# Driverless bench cart for greenhouses

**Who and why**
- Pot-plant growers push heavy rolling benches by hand. They want a battery cart that takes one bench out of a row, carries it along the central path and puts it into a row on either side.
- An installer buys 12 a year. Its own fitters repair them overnight, with spares from any dealer.

**Must fit**
- Bench: 1,720 x 4,380 mm, on 70 mm wheels 1,200 mm apart across the path. Two crossbeams, 60 mm wide and 2,740 mm apart, have undersides 26 mm above the pipes.
- Row pipes: 51 mm across, 2,600 mm apart, tops 819 mm above the path, starting 1,400 mm from its middle. The first bench's edge stands 1,300 mm from the middle.
- Path: concrete, 200 m long, with a flat guide rail 50 x 20 mm, 550 mm left of the middle.
- Site chargers: 48 V.

**Targets**
- Payload 1,000 kg, bench included.
- At least 0.9 m/s; 12 benches an hour at an average run of 100 m each way; eight hours on a charge.
- While travelling, at most 2,450 mm wide. Parking bay 5,100 mm long.
- Empty mass at most 1,900 kg; comes off the lorry by crane.
- The bench must stay aboard if power fails.

**Surroundings and rules**
- 5 to 40 °C, damp, fertiliser splashes, hosed floors; drives to IP65.
- People work on the path: ISO 3691-4, EN 60204-1, finger gaps to ISO 13854.

**Cost and making**
- Works cost at most €55,000 a cart; tooling at most €3,000 in all.
- We have a general metalworking shop with printing, machining, sheet work, welding and routing. Regular suppliers do castings, forgings, mouldings, extrusions, gears, coatings and circuit boards.

**Design reasoning**

## What the row dictates

The crossbeams' undersides stand at 819 + 26 = 845 mm. The cart must pass below that, rise, and take the weight. I size for two cases:

- **Travel:** 1,000 kg of bench on a cart that I take as up to 1,700 kg.
- **Overhang:** the whole bench still on the cart, with its centre at the conveyor's end and the row carrying nothing.

## Design decisions

**1. A bridge that slides out to either side.** A fixed conveyor at the full 2,450 mm width ends 1,225 mm from the middle, 75 mm short of the bench. Pulling the bench across on its own wheels fails too: 175 mm would remain to the pipes, and a 70 mm wheel drops into that. So two belt arms, joined by ties, slide 400 mm each way. Their belts then end at 1,450 mm, 150 mm under the bench; the level part, which lifts it, reaches 71 mm under it.

**2. Belts carry the bench, not its wheels.** Raised, the belts stand at 850 mm and hold the wheels 5 mm above the carrying tubes, so they pass clear over the gap to the pipes. The bench's weight gives the grip. Lowered by 60 mm, the belts pass 55 mm under a standing bench.

**3. Eccentrics lift it.** Hydraulics would risk oil on the crop. Four screw jacks would have to stay in step and hold an upward pull. With the bench's centre at 1,450 mm and the lift shafts at 457 mm, the far side of the lift frame pulls up with about 9 kN. Each eccentric's bearing therefore runs in a closed yoke, which holds both ways.
- The throw is 30 mm, and half a turn is the stroke. At both ends the throw lies in line with the load, so the overhang puts no torque on the shafts.
- At mid-stroke, 1,000 kg of bench and about 550 kg of frame need 1,550 x 9.81 x 0.03 = 456 N·m. The gearmotor gives 490.
- A 16B chain joins the two shafts. With the bridge out it passes about 389 N·m / 0.073 m = 5.3 kN, and it breaks at 60 kN.

**4. Wheels far apart.** The wheels stand 830 mm from the middle. In overhang, a light cart of 1,500 kg resists tipping with 1.8 times the bench's moment. With a cart of 1,700 kg, the worst wheel carries about 1,140 kg; the tyres are rated for 1,300 kg. If an uneven floor lifts a far wheel, the worst one takes up to 1,350 kg, so stronger tyres are needed.

**5. The bridge's rollers and cylinders.** Eight combined rollers in each lane hold an arm up and down. In the front lane they also guide it sideways; the rear arm floats. In overhang the worst one carries about 3.6 kN. The arms' channels are S355, with flanges of 8 mm. That load may put 300 MPa into a flange of 6 mm, which would leave only 355 / 300 = 1.18 to yield, too little under a bench. At 8 mm it is 300 x (6/8)² = 169 MPa, or 2.1 to yield. The channels lie close under the carrying tubes' supports, and the tubes stay level with the row's pipes.
- Moving 1,250 kg at 0.3 m/s², with 3% rolling drag, takes about 750 N. Two electric ball-screw cylinders give 1,500 N each, one per arm.
- Their 850 mm stroke exceeds the 820 mm of travel that the rubber buffers allow, so the buffers stop the bridge first.

**6. One shaft drives both belts.** Two motors could skew a bench 4.4 m long. The toothed belts slide on polyethylene tiles. At a friction of 0.3, 9,810 N x 0.3 x 0.051 m = 150 N·m; the gearmotor gives 200. At 57 rpm the belts run at 0.3 m/s.

**7. Stops that need no power.** A pawl at each tube end stands 45 mm outside the bench's edge. Its runner rolls on the lane's wall and holds it up. On the side where the bridge reaches out, the runner leaves the wall and the pawl drops. With the bridge home, all four are up.

**8. Travel.** One bevel gearmotor turns the front axle. Rolling drag of 2% and 0.25 m/s² on 2,700 kg need about 1,200 N x 0.1 m = 120 N·m; it gives 210. At 95 rpm, 200 mm wheels run at 0.99 m/s. Two cam rollers at each end straddle the guide rail, behind a scraper.

**9. Machinery under the bench's ends.** A cabinet and batteries beyond the bench's ends would use up the parking bay. They stand on the end frames instead, below the belts. Each end frame holds its wheels and lift bearings, so bench loads cross only 410 mm from lane to wheel. The side beams, 200 x 100 x 5 mm in S355, see 11.2 kN x 0.41 m / 146 cm³ = 31 MPa.

**10. Plate and stock sections, not castings.** Patterns for frames this size don't fit a €3,000 tooling limit at 12 carts a year. Laser-cut plate, sawn tube and folded sheet need only jigs. Bearings, chain, keys and gearmotors are catalogue types, which the installer's fitters can buy.

**11. People on the path.** Laser scanners at two opposite corners see 270 degrees each, so together they cover all four sides. They look out 170 mm above the floor. Bumper strips back them up at creep speed, and each corner has a stop button. Beside each lane, skirts close the cart's sides up to the raised lane's floor. The lift ties have 25 mm on each side in their notches, the finger gap of ISO 13854.

**12. Power and cables.** Two 48 V, 100 Ah batteries hold 9.6 kWh. Each motor has one hybrid cable with a plug. Cables run in a central tray, loop up to the lift frame, and reach the bridge through an energy chain.

**13. Crane eyes.** If only two diagonal legs carry, at 45 degrees, each takes 1,700 / 2 / cos 45° = 1,200 kg. Swivel eyes rated for 1,500 kg in every direction sit on welded pads. Plain eye bolts lose rating under an angled pull.

## Making

- **Frame plates:** S235, laser-cut, tapped in jigs, welded and powder-coated.
- **Lanes, ties and carrying tubes:** S235, laser-cut or sawn, hot-dip galvanised, with drains and vents.
- **Shaft stubs, hubs and eccentrics:** C45, turned, with milled or broached keyways. The long shaft links are only sawn and drilled.
- **Yokes:** S355, laser-cut with stock in the slot, which is then milled.
- **Covers and cabinet:** DC01 sheet, mostly 2 mm, laser-cut and folded.
- **Belt tiles:** HDPE strip, grooved by milling.
- **Scanner guards and pawls:** stainless steel.
- **Driver board:** made by a board supplier.

## Assembly and service

1. Weld and coat the end frames; bolt them and the cross members between the side beams. Fit the cable tray.
2. Bolt up the driven axle and rear wheel sets from below. They come out the same way.
3. Fit guide rollers and scrapers.
4. Lower in both lift shafts with their eccentrics in phase; close and tension the chain.
5. Lower in the lift frame and bolt it to the yokes.
6. Slide the complete bridge in from the side, then fit buffers, pawls and cylinders.
7. Fit the cabinet, batteries, hoods, scanners and bumpers.
8. Plug in the cables, test every stop device, and cycle a ballasted bench to both sides.

## Check against the brief

- **Bench, pipes and reach:** met by the sizes; belts end at 1,450 mm and are level up to 1,371 mm, for an edge at 1,300 mm. Whether 5 mm of lift is enough with sag and an uneven path is to be worked out, then tested.
- **Guide rail:** met, 51 mm between the rollers for a rail of 50 mm.
- **48 V charging:** contacts and batteries are for 48 V. The buyer must still say whether the chargers' end voltage suits LiFePO4 batteries.
- **Payload 1,000 kg:** to be tested. The lift motor has only 7% over the static torque, before friction, which must first be worked out against its peak of 750 N·m.
- **Speed 0.9 m/s:** met, 0.99 m/s.
- **12 benches an hour:** to be tested; 200 s of travel and about 31 s of handling suggest 15.
- **Eight hours:** to be tested; about 0.65 kW on average x 8 h = 5.2 kWh of 9.6.
- **Width:** met, 2,210 mm over the scanner guards.
- **Length:** met, 4,561 mm over the same guards.
- **Mass 1,900 kg:** to be weighed. The estimate is 1,500 kg; the eyes are sized for 1,700, the wheels only on an even floor.
- **Crane lifting:** the eyes meet it, 1,200 of 1,500 kg, with sling legs of at least 2 m, bench off and bridge home. The pads' welds and the beams' 5 mm wall under them have yet to be calculated.
- **Bench stays aboard:** missed until the pawls can catch a bench at full speed, and then to be tested. With the bridge out, only the belt drive's brake holds the bench on that side. Whether the pawls hold a bench at creep speed isn't shown; after a hit at full speed their bosses need inspection. To catch 1,000 kg at the belts' 0.3 m/s, which is 45 J, with the motor still pulling, the pawls need rubber stops that yield, and stronger bosses and screws behind them. Their travel and sizes have to be worked out, and the bosses must still clear the lanes' walls.
- **IP65 drives:** met for gearmotors and cylinders, by the types bought. Damp, fertiliser and hosing of the whole cart: to be tested.
- **5 to 40 °C:** open until the closed cabinet's heat at 40 °C is worked out.
- **ISO 3691-4 and EN 60204-1:** missed at the scanner corners, and otherwise to be tested. The bumpers can't stop the cart from full speed; that rests on the scanners. At one corner of each end the scanner's guard stands 13 mm ahead of the bumper, so it may touch first. There the bumper must reach across below the guard and stand far enough ahead to switch, and let the cart stop from creep speed, before the guard touches; how far has to be worked out, and it takes a little of the spare length in the parking bay.
- **ISO 13854:** not assured at the lift ties, where 25 mm leaves nothing for welding errors. Their notches must grow by the size of those errors; other gaps to be checked on the first cart.
- **Works cost and tooling:** not costed; that must be done before release. Plate and stock sections, repeated parts and catalogue drives serve them.
- **Overnight repair:** to be timed; a lift shaft comes out only after the bridge and lift frame.

## Open points

The model below doesn't show these yet, and all hold up its release:
- the pawls' rubber stops, bosses and screws
- the bumpers at the scanner corners
- larger notches for the lift ties
- the stronger tyres

design.py (build123d, millimetres) builds the pieces and their assembly, and ends with product, the parts list, where each made piece names the folder of its shop programs. Its other words: bodies: what moves as one, the first standing still; joins: how the copies of a body hold; joints: a tree, each at 0 in the pose drawn; loose: taken away before the rest moves; stops: copies that meet at the end of a range; loops: pins that close a linkage; couples: gears, screws, belts and cables; followers: pushed along until they touch; rolls: how it runs on the floor; cables: drawn only; order: each copy with the way it comes from, and how far; show: about six seconds of the product at work; along: threaded on before the wire is fixed; carries: the load of its use; yearly: how many are made in a year; spec: the ratings, loads, sizes and flows of such a product; drives: what moves each axis; tools: tool points with their payload. Part 1 of 5:

FILE: design.py
"""Transfer cart for greenhouse rolling benches: it travels along y, lifts along z, and reaches and conveys along x."""

import math

from build123d import *


HALF_WIDTH, HALF_LENGTH = 1050, 2200
PLATE, LUG_PLATE, SHEET = 6, 8, 2  # frame plate; lugs and pads; cover sheet, bent at a radius of one thickness
STANDOFF_HOLE, SENSOR_HOLE = {3: 4.2, 5: 7.1, 6: 8.7}, 18.5  # clinch standoffs, sensors M18 x 1

# Chassis. A y is measured from the cart's middle toward either end.
BEAM_W, BEAM_H, BEAM_WALL, BEAM_R = 100, 200, 5, 10
BEAM_X, BEAM_Z, BEAM_END = HALF_WIDTH - BEAM_W / 2, 155, 1971
EYE_Y, EYE_PAD, EYE_SHANK = 800, (70, 20), 24  # swivel lifting eyes M16 to EN 1677-1 on welded pads: side, thickness
EYE_RING, EYE_FOOT = (35, 14, 31), (36, 2)  # ring: bore, thickness, its centre's height; the screw's foot: across, thickness
EYE_NECK, EYE_HEAD, EYE_PLAY = (19, 11), (24, 17, 10), 0.1  # the ring turns on the screw's neck: across, top; head: across, top, socket
SLEEVE_D, SLEEVE_WALL = 25, 4
CROSS_Y, CROSS_Z, CROSS_END = 340, 110, (100, 80)
CROSS_TUBE = (80, 60, 4, 8)  # width, height, wall, corner
FRAME_BOLTS = [(1010, CROSS_Z), *[(1630 + 100 * k, 215) for k in range(4)]]
CHEEK_T, CHEEK_START = 16, 970
CHEEK_X = HALF_WIDTH - BEAM_W - CHEEK_T
FRAME_LOW, FRAME_STEP, FRAME_TOP, WALL_TOP = 65, 256, 412, 500
INNER_Y, MIDDLE_Y, CORNER_Y = 1135, 1500, 1972
SKIRT_X = HALF_WIDTH - SHEET - PLATE
RIB_X, RIB_T, RIB_PORT = 718, 8, (1600, 340)
DECK_Y, DECK_TOP, DECK_LIP = 1890, 178, 2220
NOSE_Y, NOSE_HALF, NOSE_LOW = HALF_LENGTH - SHEET - PLATE, 860, 31
DECK_BOLTS = [(x, y) for x in (-600, -60, 60, 600) for y in (1955, 2115)]
PORT_D, PORT_X, PORT_Z = 80, 55, 185  # cable ports
TRAY_HALF, TRAY_END, TRAY_H, TRAY_SCREW_X = 110, 950, 40, 95
TRAY_Z = CROSS_Z + CROSS_TUBE[1] / 2
CLAMP_H, CLAMP_BORES, CLAMP_Z, TRAY_CLAMP_Y = 30, [(-14, 16), (12, 7)], 13.5, -780  # for the cables to the bridge

# Travel
WHEEL_D, WHEEL_W, WHEEL_X, WHEEL_Y = 200, 80, 830, 1780
HUB_D, HUB_BOSS, HUB_L, HUB_HOLES = 140, 52, 105, (6, 24, 46)  # holes: count, size, circle's radius
SHAFT_D, KEY, SMALL_SHAFT_D, SMALL_KEY = 35, (10, 8, 5), 25, (8, 7, 4)  # DIN 6885 keys: width, height, depth in the shaft
SLIP = 0.05  # play of a hub on its bright bar
KEY_GRIP, SEAT_GRIP = 0.03, 0.02  # interference of keys (P9), and of bearings (k5, N7), which also lie against shoulders
BAND_GRIP = 0.2  # interference of a tyre's press-on band
BLOCK_RISE, BLOCK_PITCH, BLOCK_FOOT, BLOCK_SPREAD = 47.6, 127, 18, 70  # pillow block UCP207
BLOCK_PLATE_T, TORQUE_BOLT = 15, 16
AXLE_END, DRIVE_STUB_START, IDLER_STUB_START, TRAVEL_GEAR_X = 928, 470, 732, 620
TRAVEL_EYE = (150, 100)  # torque arm: inward and up from the axle
COUPLING, SMALL_COUPLING = (55, 110, 12), (40, 80, 8)  # outside, length, cross pin
RAIL_X, RAIL_W, RAIL_H = -550, 50, 20  # the floor's guide rail
GUIDE_D, GUIDE_Y, GUIDE_PLATE, GUIDE_STUD = 52, 1955, (180, 100, 25), (20, 24, 41)  # cam roller KR52's stud: size, plain length, length
SCRAPER_SCREW_X, SCRAPER_SCREW_Z, SCRAPER_T, SCRAPER_CLAMP_T = 40, 75, 8, 3  # slots set the scraper to the rail

# Lift
CHAIN_PITCH, CHAIN_ROLLER, SPROCKET_TEETH, CHAIN_SPAN, CHAIN_Y = 25.4, 15.88, 18, 36, 1300  # ISO 606 16B-1
SPROCKET_HUB, SPROCKET_SCREW_Z = (80, -50, 8), -30
BAR_D, BAR_THREAD = 30, 24  # round bars, clamped between two walls by a bolt M12 in each end
RIDER_X, RIDER_D, RIDER_W, RIDER_GRIP, RIDER_RISE = -240, 100, 15, 0.1, 85  # raised in its slots, the rider takes up 22 of chain
LIFT_X, LIFT_Z, THROW = CHAIN_SPAN * CHAIN_PITCH / 2, 350, 30
LIFT_STUB_START, LIFT_STUB_END, LIFT_GEAR_Y = 945, 1460, 1072
LIFT_EYE = (125, -20)  # torque arm: outward and up from the shaft
LIFT_BLOCK_Y = (1211, 1430)
SHELF, SADDLE_LOW, SADDLE_NOTCH = (190, 100), 100, 185
RING_BORE, RING_D, RING_W = 110, 170, 28  # bearing 6022
ECCENTRIC_COLLAR, RETAINER_T, RETAINER_SCREWS, RETAINER_THREAD = (122, 16), 4, [(38, 0), (-5, 40), (-5, -40)], 14
ECCENTRIC_L = ECCENTRIC_COLLAR[1] + RING_W
YOKE_W, YOKE_LOW, YOKE_T, YOKE_SLOT, YOKE_BOLT_X, YOKE_THREAD = 300, 260, 20, (240, 170.3, 20), 120, 21
YOKE_HOLDS = [(x, y) for x in (-135, 135) for y in (-60, 60)]  # for the screws that hold it on the mill
TRACK, ARM_TRACK, TRACK_FLARE = (65, 30, 6, 6), (69, 30, 6, 8), (40, 3, 2)  # channels for combined rollers of 52.5: width, height, web, flange; the arms' lead-in: length, depth in the flanges and in the web
ROLLER_D, ROLLER_REACH, ROLLER_BOLT_X, ROLLER_PLATE, SHIM_T = 52.5, 41, 30, (90, 50, 10), 2
HANGER_X, HANGER_T, HANGER_Z, HANGER_ROLLER_Z, LIFT_TRACK_Z = 850, 8, (370, 520), 400, (290, 450)
LIFT_BAR_HALF, LIFT_BAR_Z = 1010, 500
TIE_X, TIE_TUBE, TIE_END, TIE_NOTCH_Z, FINGER_GAP = 710, (60, 40, 3, 6), 1268, 345, 25  # the finger's gap of ISO 13854
LIFT_SENSORS, LIFT_SENSOR_OUT = [(940, 482), (940, 414)], 33
FLAG, FLAG_Z = (30, 20, 12), 472  # each sensor sees it only near its dead centre, 4 away
LANE_Y, LANE_END, LANE_HALF, LANE_T, LANE_FLOOR_T, LANE_LOW, LANE_TOP = 1370, SKIRT_X - 6, 87, 5, 8, 500, 735
LANE_ROLLER_X, LANE_HOLE = (-960, -600, 600, 960), (832, 607, 60)
LANE_RAMP = (70, 22)  # length and drop of the walls' ends, which raise the bench pawls
BULKHEAD_X, BULKHEAD_TOP, BULKHEAD_EAR, BULKHEAD_NOTCH = 58, 640, (74, 712), (18, 604)  # one on each side of a pair of rollers
BUFFER_X, BUFFER_Z, BUFFER_D, BUFFER_L, BUFFER_WALL = 750, 625, 50, 50, 10.5  # the bridge's end stops: rubber tubes, stretched over bars
SWITCH_X, SWITCH_Z, SWITCH_OUT, SWITCH_FOOT, SWITCH_HEAD = (-270, 515), 600, 35, (55, 62), 43
LEDGE, LEDGE_L, CONDUIT_D, CONDUIT_WALL = (80, 40, 6), 240, 25, 1.5
DISTRIBUTOR_PITCH, DISTRIBUTOR_EAR, LANE_DISTRIBUTOR, END_DISTRIBUTOR_X, END_DISTRIBUTOR_Z = 130, 7, (40, 565), (300, 470), 330
SOCKETS, SOCKET_Z = [(22 * k, y) for k in range(-2, 3) for y in (-11, 11)], 22  # on a distributor, M12 x 1 to IEC 61076-2-101
SAFETY_SOCKETS, TRUNK_SOCKET = SOCKETS[:6], (36, 0)  # on a safety distributor; the trunk's is M23 with 19 poles
PLUGS = {"Sensor plug": (12, 1, 15, 34), "Trunk plug": (23, 1, 26, 50), "Motor plug": (23, 1, 28, 55), "Power plug": (40, 1.5, 46, 80)}  # thread, pitch, body, length
TROUGH_X, TROUGH_Y, TROUGH_HALF, TROUGH_H, TROUGH_T, TROUGH_GAP = (-930, 740), -1065, 35, 40, 2.5, (-10, 110)  # the energy chain's
TROUGH_Z = LIFT_BAR_Z - CROSS_TUBE[1] / 2
DRAG_H, DRAG_R, DRAG_END, DRAG_SCREW, DRAG_FIXED_X, TROUGH_CLAMP_X = 44, 150, (50, 56, 3), 18, -90, -40  # energy chain; its end brackets: length, width, wall

# Bridge. An x is measured from the arms' middle, a y from the cart's middle.
REACH, OVERRUN, SHIFT = 400, 10, -290
ARM_HALF, ARM_GAP, ARM_T, ARM_LOW, ARM_TOP = 1055, 32, 6, 656, 832
ARM_FACE = ARM_GAP + ARM_T
ARM_HOLES = [(716, 778, 44), (664, 775, 14)]
TRACK_Z, TRACK_START, TRACK_END = 693.5, 120, 1040
BED_PITCH, BED_L, BED_T, BED_BEVEL, BED_GROOVE, BED_BAR_T = 390, 386, 15, 4, (61, 2), 10  # the belt runs in a groove along five tiles on a steel bar
BED_TILES, BED_SCREW_X, BED_SINK, BED_SCREW_SUNK = [BED_PITCH * k for k in range(-2, 3)], 100, 15.2, 2
BED_TOP = ARM_TOP + BED_T - BED_GROOVE[1]
BED_SCREWS, BED_HALF = [x + s * BED_SCREW_X for x in BED_TILES for s in (-1, 1)], BED_TILES[-1] + BED_L / 2
KEEL_START, KEEL_END = 150, 950
DOG_L, DOG_T, DOG_LOW, KEEL_Z = 80, 20, 612, 664  # a dog under each keel meets a buffer
ARM_FLAG, ARM_FLAG_X = (40, 34, 8), (*SWITCH_X, sum(SWITCH_X) / 2)  # both switches see a flag only at home, and one sees the third at full reach
BELT_W, BELT_T, BELT_PITCH, BELT_TOOTH, BELT_CORD = 60, 5, 10, (3.5, 5.3, 2.5), 0.93  # DIN 7721 T10; tooth: tip, root, height; the cords' height over the roots
IDLER_D, IDLER_W, IDLER_X, IDLER_Z = 60, 62, 1015, 810
SNUB_X, SNUB_Z, CAM_THROW, CAM_D, CAM_T, CAM_STOP = 88, 755, 8, 44, 4, (30, 12)
PULLEY_D, PULLEY_TEETH, PULLEY_Z = 100, 32, 752
SMALL_BEARING, AXLE_THREAD = (15, 32, 9), 17  # 6002
BELT_STUB_START, BELT_STUB_END, BELT_GEAR_Y = 990, 1442, 1115
BELT_EYE, BELT_BUSH = (-160, 42), (59, 71)  # torque arm: along x and up from the shaft; its bush's faces from the gear's middle
FLANGE_PITCH, FLANGE_FOOT, FLANGE_SEAT, BEARING_LUG_Y = 75, 8, (52, 27), 1235  # flange bearing UFL005
BEARING_FORK = (70, 0.5)  # where a bearing's lug straddles the bridge's tie: depth, play
BEARER, BEARER_START, BEARER_END, BEARER_SCREWS = (40, 40, 4, 6), 128, 955, [200 + 170 * k for k in range(5)]
KEY_HOLE, TIE_VENT = 12, 12.5  # for a hexagon key, and for the zinc bath
BEARER_Z = TRACK_Z + ARM_TRACK[0] / 2 + BEARER[1] / 2
BEARER_Y = LANE_Y - ARM_FACE - BEARER[0]
TUBE_D, TUBE_WALL, TUBE_HALF, TUBE_Y, NOSE_L, NOSE_TIP, NOSE_VENT = 51, 3, 865, 1300, 90, 16, 10.5
TUBE_Z = BEARER_Z + BEARER[1] / 2 + TUBE_D / 2
PAWL_X, PAWL_Y, PAWL_Z, PAWL_T, PAWL_FINGER = 942, 1262, 750, 8, (37, 20, 118)  # bench pawls; finger: its face's distance from the pivot, width, height
PAWL_PIN, PAWL_PIN_R, PAWL_DROP, PAWL_SPARE, PAWL_BOSS_D = (12, 10, 16), 85, 35, 3, 22  # ISO 7379 shoulder screws: size, shoulder, thread; swing in degrees
PAWL_PLAY, RUNNER_R, RUNNER_D, RUNNER_L = 0.2, 32, 2 * (PAWL_Z - LANE_TOP), 20
RUNNER_PIN, RUNNER_RECESS = (8, 16, 11), (14, 4.5)  # the runner rolls on an ISO 7379 shoulder screw: size, shoulder, thread; recess for its head
RUNNER_BORE = RUNNER_PIN[0] + PAWL_PLAY
BRIDGE_TIE_X, BRIDGE_TIE, BRIDGE_TIE_Z = (-160, -420), (50, 25, 3, 5), 754
BENCH_SENSOR_X, BENCH_SENSOR_Y, TAB_T, TAB_Z = (-760, 280, 760), 1240, 6, 750
TIE_PLATE, BRIDGE_DISTRIBUTOR_Y = (50, 160), -900
TIE_PLATE_X = BRIDGE_TIE_X[0] - (BRIDGE_TIE[0] + TIE_PLATE[0]) / 2
CYLINDER_Y, CYLINDER_Z, CYLINDER_SIDE, CYLINDER_FRONT, CYLINDER_L, CYLINDER_STROKE = 1492, 795, 80, -10, 1030, 850
CYLINDER_FEET, FOOT, FOOT_L, FOOT_BOLT_X, FOOT_BOLT_Z = (-75, -430), (80, 80, 10), 80, 20, 703
LUG_X, LUG_T, LUG_HOLE, ROD_THREAD = 450, 12, 33, 48
ROD_BUSH, ROD_PLAY = (24, 46, 6), 0.4  # two bushes let the lug float on the rod: spigot, flange, flange's thickness

# Covers. A depth is measured inward from an end face.
HOOD_TOP, HOOD_DEPTH, HOOD_LOW, HOOD_LAP = 670, 690, 128, 390
HOOD_INNER, HOOD_STEP, REAR_HOOD_INNER = 630, (725, 330), 745
NOTCH, NOTCH_Z = 185, 240  # each hood's lower corner is cut off at 45 degrees
DIAGONAL = (NOTCH - SHEET) / math.sqrt(2)
HOOD_SCREW_X, HOOD_SCREW_Z, SIDE_SCREW_DEPTH, SIDE_SCREW_Z = (760, 840), 140, (300, 620), 400
STOP_AT, STOP_SCREWS = (1000, 627), [(-27, -27), (27, 27)]
AERIAL_AT, AERIAL_SCREW, AERIAL_PORT, AERIAL_PORT_D = (855, 602), 16, (906, 615), 15
ISOLATOR_AT, ISOLATOR_SCREW, ISOLATOR_HOLE = (210, 460), 22, 22
CABINET_HALF, CABINET_DEPTH, CABINET_TOP, CABINET_LIP, FRAME_DEPTH = 625, 310, 708, 45, 24
OPENING_X, OPENING_Z = (30, 570), (328, 670)
COLLAR_DEPTH, DOOR_SEAL, LID_SEAL, LID_GAP = 7, (12, 8), (15, 6), 4  # sponge strips, free: the collar and the lid squeeze them by a third
DOOR_X, DOOR_Z, DOOR_T, DOOR_RIM = (3, 622), (289, 699), 1.5, 15
HINGE_X, HINGE_DEPTH, HINGE_Z, DOOR_SWING = 612, 10, (370, 620), 120
LOCK_CAM_T, GASKET_T, GASKET_GAP = 4, 1, 0.8  # the flat gaskets of controls, locks and glands, free and squeezed
LOCK_X, LOCK_Z, CONTROL_X, CONTROL_Z, CONTROL_HOLE = 57, 487, [-480 + 64 * k for k in range(6)], 587, 22.5
STRIP_Z = (181, 285)
STRIP_SCREWS = [(s * x, z) for s in (-1, 1) for x, z in ((607, 268), (571, 198), (156, 198))]
LID_HALF, LID_OUT, LID_SIDE, LID_LIP = 640, 8, 38, 13
LID_SCREWS = [(x, depth) for x in (-590, 0, 590) for depth in (FRAME_DEPTH + 28, CABINET_DEPTH - 28)]
SILL_HALF, SILL_OUT, SILL_LOW, SILL_SCREW_X, SILL_SCREW_OUT = 725, 27, 132, (-590, 0, 590), 10
LIGHT_HALF, LIGHT_Z, LIGHT_SCREW_X, LIGHT_PORT_Z, LIGHT_PORT_D = 135, 155, 110, 150, 22
COVER_HALF, COVER_TOP, COVER_DEPTH, POST, POST_X, POST_SCREW_Z = 742, 560, 330, (40, 40, 6), 680, (220, 500)
CHARGE_Z, CHARGE_SCREW_X, FUSE_X, FUSE_Y, FUSE_EAR, DIODE_Y, DIODE_EAR = 330, 70, 21, 2040, 50, 1935, 33
BUMPER_HALF, BUMPER_Z, BUMPER_H, BUMPER_OUT, BUMPER_WALL, BUMPER_CAP_T = 1005, 106, 46, 52, 4, 5
APRON_HALF, APRON_T, APRON_Z, APRON_SCREW_X, APRON_SCREW_Z = 1015, 6, (30, 126), (-800, -650, 0, 650, 800), 57
CARRIER_SCREW_X, CARRIER_T, BUMPER_PORT_X, BUMPER_PORT_D, BUMPER_LEAD_D = [-900 + 360 * k for k in range(6)], 2.5, 300, 15, 8
SCANNER_AT = (-18, -28)  # across and along the corner's diagonal: its axis stands ahead of the sill and outside the flank
SCANNER_TOP, SCANNER_H, SCANNER_SCREW, SCANNER_PORT_Z, CORNER_PORT = 233, 45, 22, 210, (800, 300)  # it scans at z 170, over the light bar and between the beam's bolts
GUARD_T, GUARD_HALF, GUARD_FACET, GUARD_CHEEK, GUARD_SCREW_X, GUARD_SCREW_Z = 3, 50, 35, 75, 67, (160, 212)
SHIELD_Z, SHIELD_ARM, SHIELD_SCREW = 143, 40, (25, 165)
ROW_SENSOR_Y, ROW_SENSOR_Z, ROW_SENSOR_OUT = (2105, 2150), 215, 45  # in the right rear notch; they look sideways at reflectors on the rows' posts
ROW_ARM_Z = (80, HOOD_LOW - 6)  # their tab's arm passes under the hood

# Cabinet fittings. An x and a z are measured from a mounting plate's middle.
PANEL_X, PANEL_Z, PANEL_SIZE, PANEL_T, PANEL_STANDOFF = 300, 495, (520, 330), 4, 16
PANEL_SCREWS = [(x, z) for x in (-245, 245) for z in (-150, 150)]
LARGE_DRIVES, SMALL_DRIVES, DRIVE_Z, DRIVE_EAR = (-195, -108, -21), (48, 100), 35, 100
GLAND_X, LARGE_GLAND_X, GLAND_Z = [-220 + 44 * k for k in range(11)], [x - PANEL_X for x in LARGE_DRIVES], 235
CONTACTORS, CONTACTOR_Z, CONTACTOR_EAR = (156, 216), 70, 55
TAP_FITTINGS, TAP_Z, TAP_EAR = {"Precharge relay": (146, (32, 44, 40)), "Precharge resistor": (186, (28, 48, 18)), "Tap fuses": (226, (32, 44, 30))}, -38, 30  # x, and width, height, depth
BUS_BARS, BUS_X, BUS_EAR = {"Branch fuses": (-103, (320, 44, 35)), "Minus bar": (-143, (320, 24, 25))}, -48, 168  # z, and width, height, depth
RESISTOR_AT, RESISTOR_EAR, DUCT_Z, DUCT_EAR = (195, -112), 55, -125, 190
DIN_RAILS, DIN_L, DIN_EAR = [(-110, 90), (-110, -30), (130, 90)], 220, 100  # EN 60715 top-hat rail, 35 x 7.5
RAIL_DEVICES = {  # x, z, and width, height, depth
    "Controller": (-160, 90, (110, 100, 75)), "Safety controller": (-52, 90, (90, 100, 110)), "Breakers": (-182, -30, (72, 85, 70)),
    "Terminals": (-72, -30, (142, 96, 80)), "Converter": (90, 90, (70, 110, 115)), "Radio": (170, 90, (40, 100, 95)),
}
TERMINAL_COUNT, TERMINAL_PITCH = 27, 5.2  # blocks of three tiers
BOARD_AT, BOARD_SIZE, BOARD_T, BOARD_HOLE_D, BOARD_STANDOFF = (130, -30), (150, 90), 1.6, 3.2, 12
BOARD_SUPPLY_X, BOARD_CHANNEL_X, BOARD_TERMINAL_Y = -57, (-42, -27, -12, 12, 27, 42, 57), 38
BOARD_HOLES = [(x, y) for x in (-70, 0, 70) for y in (-40, 40)]

# The bench, which is the cart's load. The belts lift it 5 off its wheels, so that its own weight gives them their grip; the tubes guide it.
BENCH_X, BENCH_Z, BENCH_W, BENCH_L, BENCH_H, BENCH_FLOOR = -900, BED_TOP + BELT_T, 1720, 4380, 160, 80
BENCH_WHEEL_X, BENCH_WHEEL_Z = 600, 9
BENCH_BAYS, LINER_T, TRANSFER = 8, 14, 2300


# Features. An outline across x is given in (y, z), across y in (x, z), across z in (x, y); a third number rounds that corner.

WAYS = {"+x": (1, 0, 0), "-x": (-1, 0, 0), "+y": (0, 1, 0), "-y": (0, -1, 0), "+z": (0, 0, 1), "-z": (0, 0, -1)}
CUT = Mode.SUBTRACT
CLEARANCE = {3: 3.4, 4: 4.5, 5: 5.5, 6: 6.6, 8: 9, 10: 11, 12: 13.5, 14: 15.5, 16: 17.5}
PITCH = {3: 0.5, 4: 0.7, 5: 0.8, 6: 1, 8: 1.25, 10: 1.5, 12: 1.75, 14: 2, 16: 2, 20: 1.5, 22: 1.5, 32: 1.5}


def across(axis, at):
    return {"x": Plane.YZ.offset(at), "y": Plane.XZ.offset(-at), "z": Plane.XY.offset(at)}[axis]


def rect(u0, u1, v0, v1, r=0):
    return [(u0, v0, r), (u1, v0, r), (u1, v1, r), (u0, v1, r)]


def symmetric(half):
    """An outline from its right half."""
    return [*half, *[(-u, *rest) for u, *rest in reversed(half)]]


def slab(axis, start, end, outline, mode=Mode.ADD):
    with BuildSketch(across(axis, start)) as sketch:
        Polygon(*[corner[:2] for corner in outline], align=None)
        for u, v, *r in outline:
            if r and r[0]:
                fillet(sketch.vertices().sort_by_distance((u, v, 0))[0], r[0])
    extrude(sketch.sketch, end - start, dir=WAYS["+" + axis], mode=mode)


def block(x0, x1, y0, y1, z0, z1, mode=Mode.ADD):
    with Locations(((x0 + x1) / 2, (y0 + y1) / 2, (z0 + z1) / 2)):
        Box(abs(x1 - x0), abs(y1 - y0), abs(z1 - z0), mode=mode)


def rounds(axis, start, end, d, spots=((0, 0),), mode=Mode.ADD):
    with BuildSketch(across(axis, start)) as sketch:
        with Locations(*spots):
            Circle(d / 2)
    extrude(sketch.sketch, end - start, dir=WAYS["+" + axis], mode=mode)


def holes(axis, start, end, d, spots=((0, 0),)):
    rounds(axis, start, end, d, spots, CUT)


def slots(axis, start, end, length, width, spots, turn=0, mode=CUT):
    with BuildSketch(across(axis, start)) as sketch:
        with Locations(*spots):
            SlotOverall(length, width, rotation=turn)
    extrude(sketch.sketch, end - start, dir=WAYS["+" + axis], mode=mode)


def hexagon(start, end, flats, mode=Mode.ADD):
    with BuildSketch(across("z", start)) as sketch:
        RegularPolygon(flats / 2, 6, major_radius=False)
    extrude(sketch.sketch, end - start, dir=(0, 0, 1), mode=mode)


def turned(profile, mode=Mode.ADD, on=Plane.XY):
    """A profile of (radius, z), revolved."""
    with BuildSketch(Plane(on.origin, on.x_dir, -on.y_dir)) as sketch:
        Polygon(*profile, align=None)
    revolve(sketch.sketch, Axis(on.origin, on.z_dir), mode=mode)


def blind_thread(mouth, way, d, depth):
    """A tapped hole, with its core drilled three pitches deeper."""
    core, deep = (d - PITCH[d]) / 2, depth + 3 * PITCH[d]
    turned([(0, 0), (d / 2, 0), (d / 2, depth), (core, depth), (core, deep), (0, deep + 0.6 * core)], CUT, Plane(mouth, z_dir=WAYS[way]))


def folded(axis, start, end, path, t=SHEET):
    """Sheet folded at right angles along a path, its thickness to the path's left, its inside radius t."""
    ways = [(Vector(b) - Vector(a)).normalized() for a, b in zip(path, path[1:])]
    lefts = [Vector(-w.Y, w.X) * t for w in ways]
    shifts = [lefts[0], *[a + b for a, b in zip(lefts, lefts[1:])], lefts[-1]]
    turns = [0, *[round(a.cross(b).Z) for a, b in zip(ways, ways[1:])], 0]
    near = [(u, v, {0: 0, 1: 2 * t, -1: t}[k]) for (u, v), k in zip(path, turns)]
    far = [(u + s.X, v + s.Y, {0: 0, 1: t, -1: 2 * t}[k]) for (u, v), s, k in zip(path, shifts, turns)]
    slab(axis, start, end, near + far[::-1])


def box_section(axis, start, end, section):
    w, h, wall, r = section
    slab(axis, start, end, rect(-w / 2, w / 2, -h / 2, h / 2, r))
    slab(axis, start, end, rect(wall - w / 2, w / 2 - wall, wall - h / 2, h / 2 - wall, r - wall), CUT)


def angle_section(length, section):
    """Along x, its heel on the axis and its legs along y and z."""
    w, h, wall = section
    slab("x", -length / 2, length / 2, [(0, 0), (w, 0), (w, wall), (wall, wall), (wall, h), (0, h)])


def windows(axis, start, end, *boxes):
    for u0, u1, v0, v1 in boxes:
        slab(axis, start, end, rect(u0, u1, v0, v1, 25), CUT)


def keyway(start, end, d, key, centre=0):
    """Through a hub's bore, toward +x."""
    block(centre, centre + d / 2 + 3.3, -key[0] / 2, key[0] / 2, start, end, CUT)


def band_line(wheels, grow):
    """A closed line, grow outside wheels (u, v, radius) taken anticlockwise; one of negative radius lies outside the loop."""
    rims = [(Vector(u, v), r + grow) for u, v, r in wheels]
    spans = []
    for (a, ra), (b, rb) in zip(rims, rims[1:] + rims[:1]):
        lean = math.degrees(math.acos((ra - rb) / (b - a).length))
        out = (b - a).normalized().rotate(Axis.Z, -lean)
        spans.append((a + out * ra, b + out * rb))
    with BuildLine() as line:
        for (p, q), (following, _) in zip(spans, spans[1:] + spans[:1]):
            Line(p, q)
            TangentArc(q, following, tangent=q - p)
    return line.wire()


def band(axis, start, end, wheels, inside, outside, teeth=()):
    outer, inner = band_line(wheels, outside), band_line(wheels, inside)
    with BuildSketch(across(axis, start)) as sketch:
        make_face(outer.edges())
        make_face(inner.edges(), mode=CUT)
        if teeth:
            add([Face(Wire.make_polygon(tooth)) for tooth in teeth])
    extrude(sketch.sketch, end - start, dir=WAYS["+" + axis])


def ring_profile(bore, d, start, end, c=0.5):
    """A ring with its four edges chamfered."""
    a, b = bore / 2, d / 2
    return [(a, start + c), (a + c, start), (b - c, start), (b, start + c), (b, end - c), (b - c, end), (a + c, end), (a, end - c)]


def pairs(x, v):
    return [(-x, v), (x, v)]


def upright(ear):
    return [(0, -ear), (0, ear)]


# Chassis

BEAM_BOLTS = [(s * y, z) for s in (-1, 1) for y, z in [(CROSS_Y, CROSS_Z), *FRAME_BOLTS]]


def make_side_beam():
    with BuildPart() as beam:
        box_section("y", -BEAM_END, BEAM_END, (BEAM_W, BEAM_H, BEAM_WALL, BEAM_R))
        holes("x", -BEAM_W / 2, BEAM_W / 2, SLEEVE_D, [(y, z - BEAM_Z) for y, z in BEAM_BOLTS])
        holes("z", 0, BEAM_H / 2, CLEARANCE[16], [(0, -EYE_Y), (0, EYE_Y)])
    return beam.part


def make_tube(d, wall, length):
    with BuildPart() as tube:
        rounds("z", -length / 2, length / 2, d)
        holes("z", -length / 2, length / 2, d - 2 * wall)
    return tube.part


def make_beam_sleeve():
    return make_tube(SLEEVE_D, SLEEVE_WALL, BEAM_W)


def make_eye_pad():
    side, t = EYE_PAD
    with BuildPart() as pad:
        slab("z", 0, t, rect(-side / 2, side / 2, -side / 2, side / 2, 10))
        holes("z", 0, t, 16)
    return pad.part


def make_cross_member():
    with BuildPart() as member:
        box_section("x", -CHEEK_X, CHEEK_X, CROSS_TUBE)
        holes("z", 0, CROSS_TUBE[1] / 2, 4, pairs(TRAY_SCREW_X, 0))
    return member.part


def make_cross_end():
    w, h = CROSS_END
    with BuildPart() as end:
        slab("x", 0, CHEEK_T, rect(-w / 2, w / 2, -h / 2, h / 2, 8))
        holes("x", 0, CHEEK_T, 16)
    return end.part


SPROCKET_R = CHAIN_PITCH / 2 / math.sin(math.pi / SPROCKET_TEETH)
RIDER_Z = LIFT_Z - SPROCKET_R - (CHAIN_ROLLER + RIDER_D) / 2


def rider_slot():
    slots("y", 0, PLATE, RIDER_RISE + CLEARANCE[12], CLEARANCE[12], [(RIDER_X, RIDER_Z + RIDER_RISE / 2)], 90)


def make_inner_wall(with_drive=False):
    edge, notch, shaft = SKIRT_X + PLATE, TIE_TUBE[0] / 2 + FINGER_GAP, SHAFT_D + 9
    with BuildPart() as wall:
        slab("y", 0, PLATE, symmetric([(CHEEK_X, FRAME_LOW), (CHEEK_X, FRAME_STEP), (edge, FRAME_STEP), (edge, WALL_TOP, 8)]))
        for s in (-1, 1):
            slab("y", 0, PLATE, rect(s * TIE_X - notch, s * TIE_X + notch, TIE_NOTCH_Z, WALL_TOP + 20, 8), CUT)
        slots("y", 0, PLATE, 2 * (WALL_TOP - LIFT_Z) + shaft, shaft, pairs(LIFT_X, WALL_TOP), 90)
        holes("y", 0, PLATE, PORT_D, pairs(PORT_X, PORT_Z))
        if with_drive:
            holes("y", 0, PLATE, TORQUE_BOLT + 0.5, [(LIFT_X + LIFT_EYE[0], LIFT_Z + LIFT_EYE[1])])
            holes("y", 0, PLATE, SENSOR_HOLE, LIFT_SENSORS)
            rider_slot()
    return wall.part


def make_drive_wall():
    return make_inner_wall(with_drive=True)


def make_middle_wall():
    with BuildPart() as wall:
        slab("y", 0, PLATE, symmetric([(CHEEK_X, FRAME_LOW), (CHEEK_X, FRAME_STEP), (SKIRT_X, FRAME_STEP), (SKIRT_X, FRAME_TOP)]))
        holes("y", 0, PLATE, PORT_D, pairs(PORT_X, PORT_Z))
        holes("y", 0, PLATE, 5, [(x + s * DISTRIBUTOR_PITCH / 2, END_DISTRIBUTOR_Z) for x in END_DISTRIBUTOR_X for s in (-1, 1)])
        rider_slot()
        windows("y", 0, PLATE, (-200, 200, 265, 365))
        for s in (-1, 1):
            windows("y", 0, PLATE, (s * 135, s * 330, 100, 185), (s * 575, s * 680, 120, 355), (s * 765, s * 900, 110, 210), (s * 765, s * 990, 300, 365))
    return wall.part


def make_corner_wall():
    with BuildPart() as wall:
        slab("y", -PLATE / 2, PLATE / 2, rect(RIB_X + RIB_T, SKIRT_X + PLATE, BEAM_Z - BEAM_H / 2, FRAME_TOP))
        holes("y", -PLATE / 2, PLATE / 2, LIGHT_PORT_D, [CORNER_PORT])
    return wall.part


def make_cheek():
    with BuildPart() as cheek:
        slab("x", 0, CHEEK_T, [(CHEEK_START, FRAME_LOW, 15), (CORNER_Y, FRAME_LOW), (CORNER_Y, FRAME_STEP), (INNER_Y - 20, FRAME_STEP, 15), (CHEEK_START, CROSS_Z + 50, 15)])
        holes("x", 0, CHEEK_T, 16, FRAME_BOLTS)
        windows("x", 0, CHEEK_T, (INNER_Y + 40, MIDDLE_Y - 30, 100, 220), (MIDDLE_Y + 40, CORNER_Y - 30, 95, 180))
    return cheek.part


def make_skirt():
    """It reaches up to the raised lane's floor, and so keeps hands from under the lane, and from yoke and chain."""
    step = MIDDLE_Y + PLATE
    with BuildPart() as skirt:
        slab("x", 0, PLATE, [(INNER_Y + PLATE, FRAME_STEP), (CORNER_Y, FRAME_STEP), (CORNER_Y, FRAME_TOP), (step, FRAME_TOP), (step, WALL_TOP, 8), (INNER_Y + PLATE, WALL_TOP, 8)])
        holes("x", 0, PLATE, 6, [(HALF_LENGTH - depth, SIDE_SCREW_Z) for depth in SIDE_SCREW_DEPTH])
    return skirt.part


def make_isolator_plate():
    """Its leg is welded inside the skirt, so the isolator and its cables stay on the frame when the hood comes off."""
    wall, seat = HALF_LENGTH - CORNER_Y - ISOLATOR_AT[0], FRAME_TOP - ISOLATOR_AT[1]
    with BuildPart() as plate:
        slab("x", -PLATE, 0, [(-32, seat, 5), (wall, seat), (wall, seat - 50), (60, seat - 50, 8), (60, 36, 8), (-32, 36, 8)])
        holes("x", -PLATE, 0, ISOLATOR_HOLE)
        holes("x", -PLATE, 0, CLEARANCE[5], upright(ISOLATOR_SCREW))
    return plate.part


def make_rib():
    start, step = MIDDLE_Y + PLATE, CORNER_Y + PLATE
    with BuildPart() as rib:
        slab("x", 0, RIB_T, [(start, FRAME_LOW), (NOSE_Y, FRAME_LOW), (NOSE_Y, DECK_TOP + 10), (step + 20, FRAME_TOP, 15), (start, FRAME_TOP)])
        slots("x", 0, RIB_T, 2 * (WHEEL_D / 2 - FRAME_LOW) + 50, 50, [(WHEEL_Y, FRAME_LOW)], 90)
        holes("x", 0, RIB_T, PORT_D, [RIB_PORT])
        windows("x", 0, RIB_T, (1685, CORNER_Y - 30, 290, 375), (1685, 1860, 160, 225), (CORNER_Y + 45, 2130, 95, 150))
        holes("x", 0, RIB_T, TORQUE_BOLT + 0.5, [(WHEEL_Y - TRAVEL_EYE[0], WHEEL_D / 2 + TRAVEL_EYE[1])])
    return rib.part


def make_wheel_plate():
    half = CHEEK_X - WHEEL_X
    with BuildPart() as plate:
        slab("z", 0, BLOCK_PLATE_T, rect(-half, half, MIDDLE_Y + PLATE - WHEEL_Y, CORNER_Y - WHEEL_Y))
        slab("z", 0, BLOCK_PLATE_T, rect(-WHEEL_W / 2 - 5, WHEEL_W / 2 + 5, -WHEEL_D / 2, WHEEL_D / 2, 10), CUT)
        holes("z", 0, BLOCK_PLATE_T, 14, [spot for s in (-1, 1) for spot in pairs(BLOCK_SPREAD, s * BLOCK_PITCH / 2)])
    return plate.part


FUSE_SCREWS = [*pairs(FUSE_X, FUSE_Y - FUSE_EAR), *pairs(FUSE_X, FUSE_Y + FUSE_EAR), *pairs(DIODE_EAR, DIODE_Y)]


def make_deck():
    face = NOSE_Y + PLATE
    with BuildPart() as deck:
        slab("z", -PLATE, 0, symmetric([(RIB_X, DECK_Y), (RIB_X, face), (CABINET_HALF, face), (CABINET_HALF, DECK_LIP, 5)]))
        holes("z", -PLATE, 0, 6, DECK_BOLTS + FUSE_SCREWS)
        windows("z", -PLATE, 0, *[(s * 120, s * 540, 1960, 2120) for s in (-1, 1)])
        holes("z", -PLATE, 0, 5, [(x, HALF_LENGTH + SILL_SCREW_OUT) for x in SILL_SCREW_X])
    return deck.part


def make_deck_rib():
    with BuildPart() as rib:
        slab("y", 0, RIB_T, rect(-RIB_X, RIB_X, NOSE_LOW, DECK_TOP - PLATE))
        holes("y", 0, RIB_T, PORT_D, [(BUMPER_PORT_X, BUMPER_Z)])
        windows("y", 0, RIB_T, (-420, -130, 70, 135), (-90, 220, 70, 135))
    return rib.part


def make_nose_plate():
    with BuildPart() as plate:
        slab("y", 0, PLATE, rect(-NOSE_HALF, NOSE_HALF, NOSE_LOW, DECK_TOP - PLATE, 5))
        holes("y", 0, PLATE, 6, [(x, APRON_SCREW_Z) for x in APRON_SCREW_X])
        holes("y", 0, PLATE, 6, [spot for x in HOOD_SCREW_X for spot in pairs(x, HOOD_SCREW_Z)])
        holes("y", 0, PLATE, 5, [spot for s in (-1, 1) for spot in pairs(RAIL_X + s * SCRAPER_SCREW_X, SCRAPER_SCREW_Z)])
        holes("y", 0, PLATE, LIGHT_PORT_D, [(0, LIGHT_PORT_Z)])
        holes("y", 0, PLATE, BUMPER_PORT_D, [(BUMPER_PORT_X, BUMPER_Z)])
    return plate.part


def make_guide_plate():
    w, l, t = GUIDE_PLATE
    with BuildPart() as plate:
        slab("z", 0, t, symmetric([(w / 2, 0), (w / 2, l, 20)]))
        holes("z", 0, t, GUIDE_STUD[0], pairs((RAIL_W + GUIDE_D + 1) / 2, GUIDE_Y - DECK_Y - RIB_T))  # H7
    return plate.part


def make_scraper():
    with BuildPart() as scraper:
        slab("y", -SCRAPER_T, 0, symmetric([(RAIL_W / 2 + 2, RAIL_H + 2, 3), (RAIL_W / 2 + 2, 6), (60, 6, 5), (60, SCRAPER_SCREW_Z + 25, 5)]))
        slots("y", -SCRAPER_T, 0, 16, 6, pairs(SCRAPER_SCREW_X, SCRAPER_SCREW_Z), 90)
    return scraper.part


def make_scraper_clamp():
    with BuildPart() as clamp:
        slots("y", -SCRAPER_CLAMP_T, 0, 2 * SCRAPER_SCREW_X + 30, 30, [(0, 0)], mode=Mode.ADD)
        holes("y", -SCRAPER_CLAMP_T, 0, CLEARANCE[5], pairs(SCRAPER_SCREW_X, 0))
    return clamp.part


def make_cable_tray():
    with BuildPart() as tray:
        folded("y", -TRAY_END, TRAY_END, [(-TRAY_HALF, TRAY_H), (-TRAY_HALF, 0), (TRAY_HALF, 0), (TRAY_HALF, TRAY_H)])
        holes("z", 0, SHEET, CLEARANCE[4], [spot for s in (-1, 1) for spot in pairs(TRAY_SCREW_X, s * CROSS_Y)])
        holes("z", 0, SHEET, CLEARANCE[6], [(0, TRAY_CLAMP_Y)])
        holes("z", 0, SHEET, 12, [(0, 440 * k) for k in range(-2, 3)])  # drains
        slots("x", -TRAY_HALF, TRAY_HALF, 30, 8, [(400 * k, TRAY_H / 2 + 4) for k in range(-2, 3)])  # for cable ties
    return tray.part


def make_row_tab():
    (low, high), rim = ROW_ARM_Z, 20
    start, near, far, top = CORNER_Y + PLATE, ROW_SENSOR_Y[0] - rim, ROW_SENSOR_Y[1] + rim, ROW_SENSOR_Z + rim
    with BuildPart() as tab:
        slab("x", -TAB_T, 0, [(start, low), (far, low, 30), (far, top, 10), (near, top, 10), (near, high, 10), (start, high)])
        holes("x", -TAB_T, 0, SENSOR_HOLE, [(y, ROW_SENSOR_Z) for y in ROW_SENSOR_Y])
    return tab.part


# Shafts and what sits on them. Each lies along z, with its keyways toward +x.

DRIVE_STUB = (SHAFT_D, KEY, DRIVE_STUB_START, AXLE_END, [(TRAVEL_GEAR_X, 70), (WHEEL_X, 70)], COUPLING)
IDLER_STUB = (SHAFT_D, KEY, IDLER_STUB_START, AXLE_END, [(WHEEL_X, 70)], None)
LIFT_STUB = (SHAFT_D, KEY, LIFT_STUB_START, LIFT_STUB_END, [(LIFT_GEAR_Y, 70), (CHAIN_Y - 21, 56), (LANE_Y - 8, 40)], COUPLING)
BELT_STUB = (SMALL_SHAFT_D, SMALL_KEY, BELT_STUB_START, BELT_STUB_END, [(BELT_GEAR_Y, 70), (LANE_Y, 50)], SMALL_COUPLING)


def stub_profile(d, length):
    return [(0, 0), (d / 2 - 1, 0), (d / 2, 1), (d / 2, length - 1), (d / 2 - 1, length), (0, length)]


def make_stub(d, key, start, end, seats, coupling):
    with BuildPart() as stub:
        turned(stub_profile(d, end - start))
        for middle, length in seats:
            slots("x", d / 2 - key[2], d / 2, length, key[0] - KEY_GRIP, [(0, middle - start)], 90)
        if coupling:
            holes("x", -d / 2, d / 2, coupling[2], [(0, coupling[1] / 4)])
    return stub.part


def make_drive_stub():
    return make_stub(*DRIVE_STUB)


def make_idler_stub():
    return make_stub(*IDLER_STUB)


def make_lift_stub():
    return make_stub(*LIFT_STUB)


def make_belt_stub():
    return make_stub(*BELT_STUB)


def make_link(d, half, coupling):
    """Bright bar between two stubs."""
    with BuildPart() as link:
        rounds("z", 1 - half, half - 1, d)
        holes("x", -d / 2, d / 2, coupling[2], [(0, s * (half - coupling[1] / 4)) for s in (-1, 1)])
    return link.part


def make_axle_link():
    return make_link(SHAFT_D, DRIVE_STUB_START, COUPLING)


def make_lift_link():
    return make_link(SHAFT_D, LIFT_STUB_START, COUPLING)


def make_belt_link():
    return make_link(SMALL_SHAFT_D, BELT_STUB_START, SMALL_COUPLING)


def coupling_profile(bore, size):
    return ring_profile(bore + SLIP, size[0], -size[1] / 2, size[1] / 2, 1)


def make_coupling(bore=SHAFT_D, size=COUPLING):
    d, length, pin = size
    with BuildPart() as sleeve:
        turned(coupling_profile(bore, size))
        holes("x", -d / 2, d / 2, pin, [(0, -length / 4), (0, length / 4)])
    return sleeve.part


def make_small_coupling():
    return make_coupling(SMALL_SHAFT_D, SMALL_COUPLING)


def hub_profile():
    bore, boss, rim = (SHAFT_D + SLIP) / 2, HUB_BOSS / 2, (HUB_D + BAND_GRIP) / 2
    half = [(bore, HUB_L / 2 - 1), (bore + 1, HUB_L / 2), (boss - 1, HUB_L / 2), (boss, HUB_L / 2 - 1), (boss, WHEEL_W / 2), (rim - 1, WHEEL_W / 2), (rim, WHEEL_W / 2 - 2)]
    return half + [(r, -z) for r, z in reversed(half)]


def make_wheel_hub():
    with BuildPart() as hub:
        turned(hub_profile())
        keyway(-HUB_L / 2, HUB_L / 2, SHAFT_D, KEY)
        with PolarLocations(HUB_HOLES[2], HUB_HOLES[0]):
            Cylinder(HUB_HOLES[1] / 2, WHEEL_W, mode=CUT)
    return hub.part


def eccentric_profile():
    collar, seat, shoulder = ECCENTRIC_COLLAR[0] / 2, (RING_BORE + SEAT_GRIP) / 2, ECCENTRIC_COLLAR[1]
    return [(0, 0), (collar - 1, 0), (collar, 1), (collar, shoulder), (seat, shoulder), (seat, ECCENTRIC_L - 1), (seat - 1, ECCENTRIC_L), (0, ECCENTRIC_L)]


def make_eccentric():
    with BuildPart() as eccentric:
        turned(eccentric_profile())
        holes("z", 0, ECCENTRIC_L, SHAFT_D + SLIP, [(-THROW, 0)])
        keyway(0, ECCENTRIC_L, SHAFT_D, KEY, -THROW)
        holes("x", -ECCENTRIC_COLLAR[0] / 2, -THROW, 8, [(0, ECCENTRIC_COLLAR[1] / 2)])
        for x, y in RETAINER_SCREWS:
            blind_thread((x, y, ECCENTRIC_L), "-z", 6, RETAINER_THREAD)
    return eccentric.part


def make_ring_retainer():
    with BuildPart() as retainer:
        rounds("z", 0, RETAINER_T, ECCENTRIC_COLLAR[0])
        holes("z", 0, RETAINER_T, SHAFT_D + 9, [(-THROW, 0)])
        holes("z", 0, RETAINER_T, CLEARANCE[6], RETAINER_SCREWS)
    return retainer.part


def roller_profile():
    seat, w, end = SMALL_BEARING[1] - SEAT_GRIP, SMALL_BEARING[2], IDLER_W / 2
    half = [(seat / 2 - 2, end - w), (seat / 2, end - w), (seat / 2, end - 0.5), (seat / 2 + 0.5, end), (IDLER_D / 2 - 0.5, end), (IDLER_D / 2, end - 0.5)]
    return half + [(r, -z) for r, z in reversed(half)]


def make_belt_roller():
    with BuildPart() as roller:
        turned(roller_profile())
    return roller.part


def roller_axle_profile():
    seat, shoulder = (SMALL_BEARING[0] + SEAT_GRIP / 2) / 2, IDLER_W / 2 - SMALL_BEARING[2]
    half = [(0, ARM_GAP), (seat - 0.5, ARM_GAP), (seat, ARM_GAP - 0.5), (seat, shoulder), (seat + 2, shoulder)]
    return half + [(r, -z) for r, z in reversed(half)]


def make_roller_axle():
    with BuildPart() as axle:
        turned(roller_axle_profile())
        blind_thread((0, 0, ARM_GAP), "-z", 8, AXLE_THREAD)
        blind_thread((0, 0, -ARM_GAP), "+z", 8, AXLE_THREAD)
    return axle.part


def bar_profile(length):
    return [(r, z - length / 2) for r, z in stub_profile(BAR_D, length)]


def make_bar(length):
    with BuildPart() as bar:
        turned(bar_profile(length))
        blind_thread((0, 0, length / 2), "-z", 12, BAR_THREAD)
        blind_thread((0, 0, -length / 2), "+z", 12, BAR_THREAD)
    return bar.part


RIDER_BAR_L, BUFFER_BAR_L = MIDDLE_Y - INNER_Y - PLATE, 2 * LANE_HALF


def make_rider_bar():
    return make_bar(RIDER_BAR_L)


def make_buffer_bar():
    return make_bar(BUFFER_BAR_L)


def rider_profile():
    return ring_profile(BAR_D - RIDER_GRIP, RIDER_D, -RIDER_W / 2, RIDER_W / 2)


def make_chain_rider():
    """The chain's rollers run over it, and its link plates keep it in line."""
    with BuildPart() as rider:
        turned(rider_profile())
    return rider.part


def make_buffer():
    return make_tube(BUFFER_D, BUFFER_WALL, BUFFER_L)


# Lift

SHELF_REACH = LIFT_BLOCK_Y[0] - INNER_Y - PLATE
YOKE_TOP = LANE_LOW - LIFT_Z - THROW


def make_bearing_shelf():
    with BuildPart() as shelf:
        slab("z", -BLOCK_PLATE_T, 0, symmetric([(SHELF[0] / 2, 0), (SHELF[0] / 2, SHELF[1], 12)]))
        holes("z", -BLOCK_PLATE_T, 0, 14, pairs(BLOCK_PITCH / 2, SHELF_REACH))
    return shelf.part


def make_saddle():
    """It spans from wall to wall under two shelves, and clears yoke and sprocket."""
    start, top = INNER_Y + PLATE, LIFT_Z - BLOCK_RISE - BLOCK_PLATE_T
    near, far = start + SHELF[1] - 10, MIDDLE_Y - SHELF[1] + 10
    with BuildPart() as saddle:
        slab("x", -PLATE / 2, PLATE / 2, [(start, SADDLE_LOW), (MIDDLE_Y, SADDLE_LOW), (MIDDLE_Y, top), (far, top), (far, SADDLE_NOTCH, 20), (near, SADDLE_NOTCH, 20), (near, top), (start, top)])
    return saddle.part


def track_section(length, section):
    w, h, web, flange = section
    slab("x", -length / 2, length / 2, symmetric([(w / 2, 0), (w / 2, h), (w / 2 - flange, h), (w / 2 - flange, web)]))


def make_lift_track():
    with BuildPart() as track:
        track_section(LIFT_TRACK_Z[1] - LIFT_TRACK_Z[0], TRACK)
    return track.part


def make_yoke(stock=0):
    """Its slot's upper face lies on the eccentric's ring; stock is left there, and below, for the mill."""
    length, height, r = YOKE_SLOT
    with BuildPart() as yoke:
        slab("z", -YOKE_T / 2, YOKE_T / 2, symmetric([(YOKE_W / 2, YOKE_LOW - LIFT_Z - THROW, 30), (YOKE_W / 2, YOKE_TOP)]))
        slab("z", -YOKE_T / 2, YOKE_T / 2, rect(stock - length / 2, length / 2 - stock, RING_D / 2 - height + stock, RING_D / 2 - stock, r - stock), CUT)
        if not stock:
            holes("z", -YOKE_T / 2, YOKE_T / 2, CLEARANCE[6], YOKE_HOLDS)
            for x in (-YOKE_BOLT_X, YOKE_BOLT_X):
                blind_thread((x, YOKE_TOP, 0), "-y", 12, YOKE_THREAD)
    return yoke.part

def make_lane_floor():
    with BuildPart() as floor:
        slab("z", 0, LANE_FLOOR_T, rect(-LANE_END, LANE_END, -LANE_HALF, LANE_HALF))
        holes("z", 0, LANE_FLOOR_T, CLEARANCE[12], [spot for s in (-1, 1) for spot in pairs(LIFT_X + s * YOKE_BOLT_X, 0)])
        slots("z", 0, LANE_FLOOR_T, 260, 100, [*pairs(840, 0), *pairs(150, 0)])  # drains
    return floor.part


def make_lane_wall(with_windows=False):
    x, z, d = LANE_HOLE
    with BuildPart() as wall:
        slab("y", 0, LANE_T, symmetric([(LANE_END, LANE_LOW), (LANE_END, LANE_TOP - LANE_RAMP[1], 4), (LANE_END - LANE_RAMP[0], LANE_TOP, 40)]))
        holes("y", 0, LANE_T, CLEARANCE[10], [(u + s * ROLLER_BOLT_X, LANE_ROLLER_Z) for u in LANE_ROLLER_X for s in (-1, 1)])
        holes("y", 0, LANE_T, CLEARANCE[10], [(u + s * FOOT_BOLT_X, FOOT_BOLT_Z) for u in CYLINDER_FEET for s in (-1, 1)])
        holes("y", 0, LANE_T, CLEARANCE[12], pairs(BUFFER_X, BUFFER_Z))
        if with_windows:
            for u in SWITCH_X:
                slab("y", 0, LANE_T, rect(u - 100, u + 90, SWITCH_Z + 12, SWITCH_Z + 64, 20), CUT)
            holes("y", 0, LANE_T, d, pairs(x, z))
            holes("y", 0, LANE_T, 5, [(LANE_DISTRIBUTOR[0] + s * DISTRIBUTOR_PITCH / 2, LANE_DISTRIBUTOR[1]) for s in (-1, 1)])
    return wall.part


def make_window_wall():
    return make_lane_wall(with_windows=True)


def make_bulkhead():
    """It ties the lane's walls and floor together, and its ears hold the walls upright at the rollers. Water and zinc run through its arch and corners."""
    floor, (ear, top), (notch, low) = LANE_LOW + LANE_FLOOR_T, BULKHEAD_EAR, BULKHEAD_NOTCH
    with BuildPart() as bulkhead:
        slab("x", -LUG_PLATE / 2, LUG_PLATE / 2, symmetric([
            (50, floor + 48, 20), (50, floor), (LANE_HALF - 10, floor), (LANE_HALF, floor + 10), (LANE_HALF, top),
            (ear, top, 5), (ear, BULKHEAD_TOP, 6), (notch, BULKHEAD_TOP, 4), (notch, low, 6),
        ]))
    return bulkhead.part


def make_trough():
    half = TROUGH_HALF
    with BuildPart() as trough:
        folded("x", *TROUGH_X, [(-half, TROUGH_H), (-half, 0), (half, 0), (half, TROUGH_H)], TROUGH_T)
        block(*TROUGH_GAP, half - 3 * TROUGH_T, half, 0, TROUGH_H, CUT)  # the cables come in here
        holes("z", 0, TROUGH_T, CLEARANCE[5], [(DRAG_FIXED_X, y) for _, y in upright(DRAG_SCREW)])
        holes("z", 0, TROUGH_T, CLEARANCE[6], [(TROUGH_CLAMP_X, 0)])
        holes("z", 0, TROUGH_T, 12, [*pairs(250, 0), *pairs(600, 0)])  # drains
    return trough.part


def make_lift_bar():
    with BuildPart() as bar:
        box_section("x", -LIFT_BAR_HALF, LIFT_BAR_HALF, CROSS_TUBE)
    return bar.part


def make_lift_tie():
    with BuildPart() as tie:
        box_section("y", -TIE_END, TIE_END, TIE_TUBE)
    return tie.part


def make_hanger():
    with BuildPart() as hanger:
        slab("y", 0, HANGER_T, symmetric([(50, HANGER_Z[0], 15), (50, HANGER_Z[1] - 8)]))
        slots("y", 0, HANGER_T, CLEARANCE[10] + 6, CLEARANCE[10], pairs(ROLLER_BOLT_X, HANGER_ROLLER_Z))  # the roller is set to its track
    return hanger.part


def make_roller_shim():
    """Chosen on assembly to take up a welded frame's error. The rear lane has none: its arm floats sideways."""
    w, h, _ = ROLLER_PLATE
    with BuildPart() as shim:
        slab("z", -SHIM_T, 0, rect(-w / 2, w / 2, -h / 2, h / 2, 5))
        holes("z", -SHIM_T, 0, CLEARANCE[10], pairs(ROLLER_BOLT_X, 0))
    return shim.part


def make_lift_flag():
    w, out, t = FLAG
    with BuildPart() as flag:
        slab("z", 0, t, symmetric([(w / 2, 0), (w / 2, -out, 3)]))
    return flag.part


def make_ledge():
    with BuildPart() as ledge:
        angle_section(LEDGE_L, LEDGE)
        holes("z", 0, LEDGE[2], 6, pairs(*SWITCH_FOOT))
    return ledge.part


def make_conduit():
    return make_tube(CONDUIT_D, CONDUIT_WALL, SWITCH_X[1] - SWITCH_X[0] - 50)


def make_cylinder_foot():
    with BuildPart() as foot:
        angle_section(FOOT_L, FOOT)
        holes("y", 0, FOOT[2], 10, pairs(FOOT_BOLT_X, CYLINDER_Z - CYLINDER_SIDE / 2 - FOOT_BOLT_Z))
        holes("z", 0, FOOT[2], CLEARANCE[8], pairs(FOOT_BOLT_X, CYLINDER_Y - FOOT_Y))
    return foot.part


LANE_ROLLER_Z = TRACK_Z + ARM_TRACK[0] / 2 - ARM_TRACK[3] - ROLLER_D / 2
FOOT_Y = LANE_Y + LANE_HALF - FOOT[2]


# Bridge

def make_arm_plate(outer):
    with BuildPart() as plate:
        slab("y", ARM_GAP, ARM_FACE, symmetric([(ARM_HALF, ARM_LOW, 10), (ARM_HALF, ARM_TOP, 20)]))
        holes("y", ARM_GAP, ARM_FACE, CLEARANCE[8], pairs(IDLER_X, IDLER_Z))
        slots("y", ARM_GAP, ARM_FACE, 2 * CAM_THROW + CLEARANCE[8], CLEARANCE[8], pairs(SNUB_X, SNUB_Z), 90)
        holes("y", ARM_GAP, ARM_FACE, SMALL_SHAFT_D + 11, [(0, PULLEY_Z)])
        if outer:
            holes("y", ARM_GAP, ARM_FACE, 10, pairs(FLANGE_PITCH / 2, PULLEY_Z))
            for x, z, d in ARM_HOLES:
                holes("y", ARM_GAP, ARM_FACE, d, pairs(x, z))
        else:
            holes("y", ARM_GAP, ARM_FACE, 6, [spot for x in BEARER_SCREWS for spot in pairs(x, BEARER_Z)])
    return plate.part


def make_outer_arm_plate():
    return make_arm_plate(outer=True)


def make_inner_arm_plate():
    return make_arm_plate(outer=False)


def make_arm_track():
    """Flared at its +x end, where the lane's last rollers leave it and come back."""
    (w, h, wall, flange), (length, side, web), end = ARM_TRACK, TRACK_FLARE, (TRACK_END - TRACK_START) / 2
    inside, start = w / 2 - flange, end - length
    with BuildPart() as flare:
        slab("z", 0, h, [(start, -inside), (end, -inside - side), (end, inside + side), (start, inside)])
        slab("y", -w / 2, w / 2, [(start, 0), (end, 0), (end, wall - web), (start, wall)], CUT)
    with BuildPart() as track:
        track_section(2 * end, ARM_TRACK)
        add(flare.part, mode=CUT)
    return track.part


def make_bed_bar():
    with BuildPart() as bar:
        block(-BED_HALF, BED_HALF, -ARM_GAP, ARM_GAP, -BED_BAR_T, 0)
        holes("z", -BED_BAR_T, 0, 5, [(x, 0) for x in BED_SCREWS])
    return bar.part


def make_keel():
    with BuildPart() as keel:
        Box(KEEL_END - KEEL_START, 2 * ARM_GAP, ARM_T)
    return keel.part


def make_dog():
    with BuildPart() as dog:
        slab("y", -DOG_T / 2, DOG_T / 2, [(0, KEEL_Z), (-DOG_L, KEEL_Z), (-DOG_L, KEEL_Z - 12), (-25, DOG_LOW), (0, DOG_LOW, 4)])
    return dog.part


def make_arm_flag():
    w, out, t = ARM_FLAG
    with BuildPart() as flag:
        slab("z", -t, 0, rect(-w / 2, w / 2, -out, 0, 3))
    return flag.part


def make_slide_bed():
    width, depth = BED_GROOVE
    with BuildPart() as bed:
        slab("y", -ARM_FACE, ARM_FACE, symmetric([(BED_L / 2, 0), (BED_L / 2, BED_T - BED_BEVEL), (BED_L / 2 - BED_BEVEL, BED_T)]))
        block(-BED_L / 2, BED_L / 2, -width / 2, width / 2, BED_T - depth, BED_T, CUT)
        with Locations(*[(s * BED_SCREW_X, 0, BED_T - depth) for s in (-1, 1)]):
            CounterSinkHole(CLEARANCE[5] / 2, BED_SINK / 2, counter_sink_angle=90)
    return bed.part


def make_tension_cam():
    """Turned on its stop with a 3/8 inch square drive, it raises a snub roller; the axle's screw then clamps both."""
    with BuildPart() as cam:
        rounds("z", 0, CAM_T, CAM_D, [(CAM_THROW, 0)])
        holes("z", 0, CAM_T, CLEARANCE[8])
        slab("z", 0, CAM_T, rect(13, 22.8, -4.9, 4.9), CUT)
    return cam.part
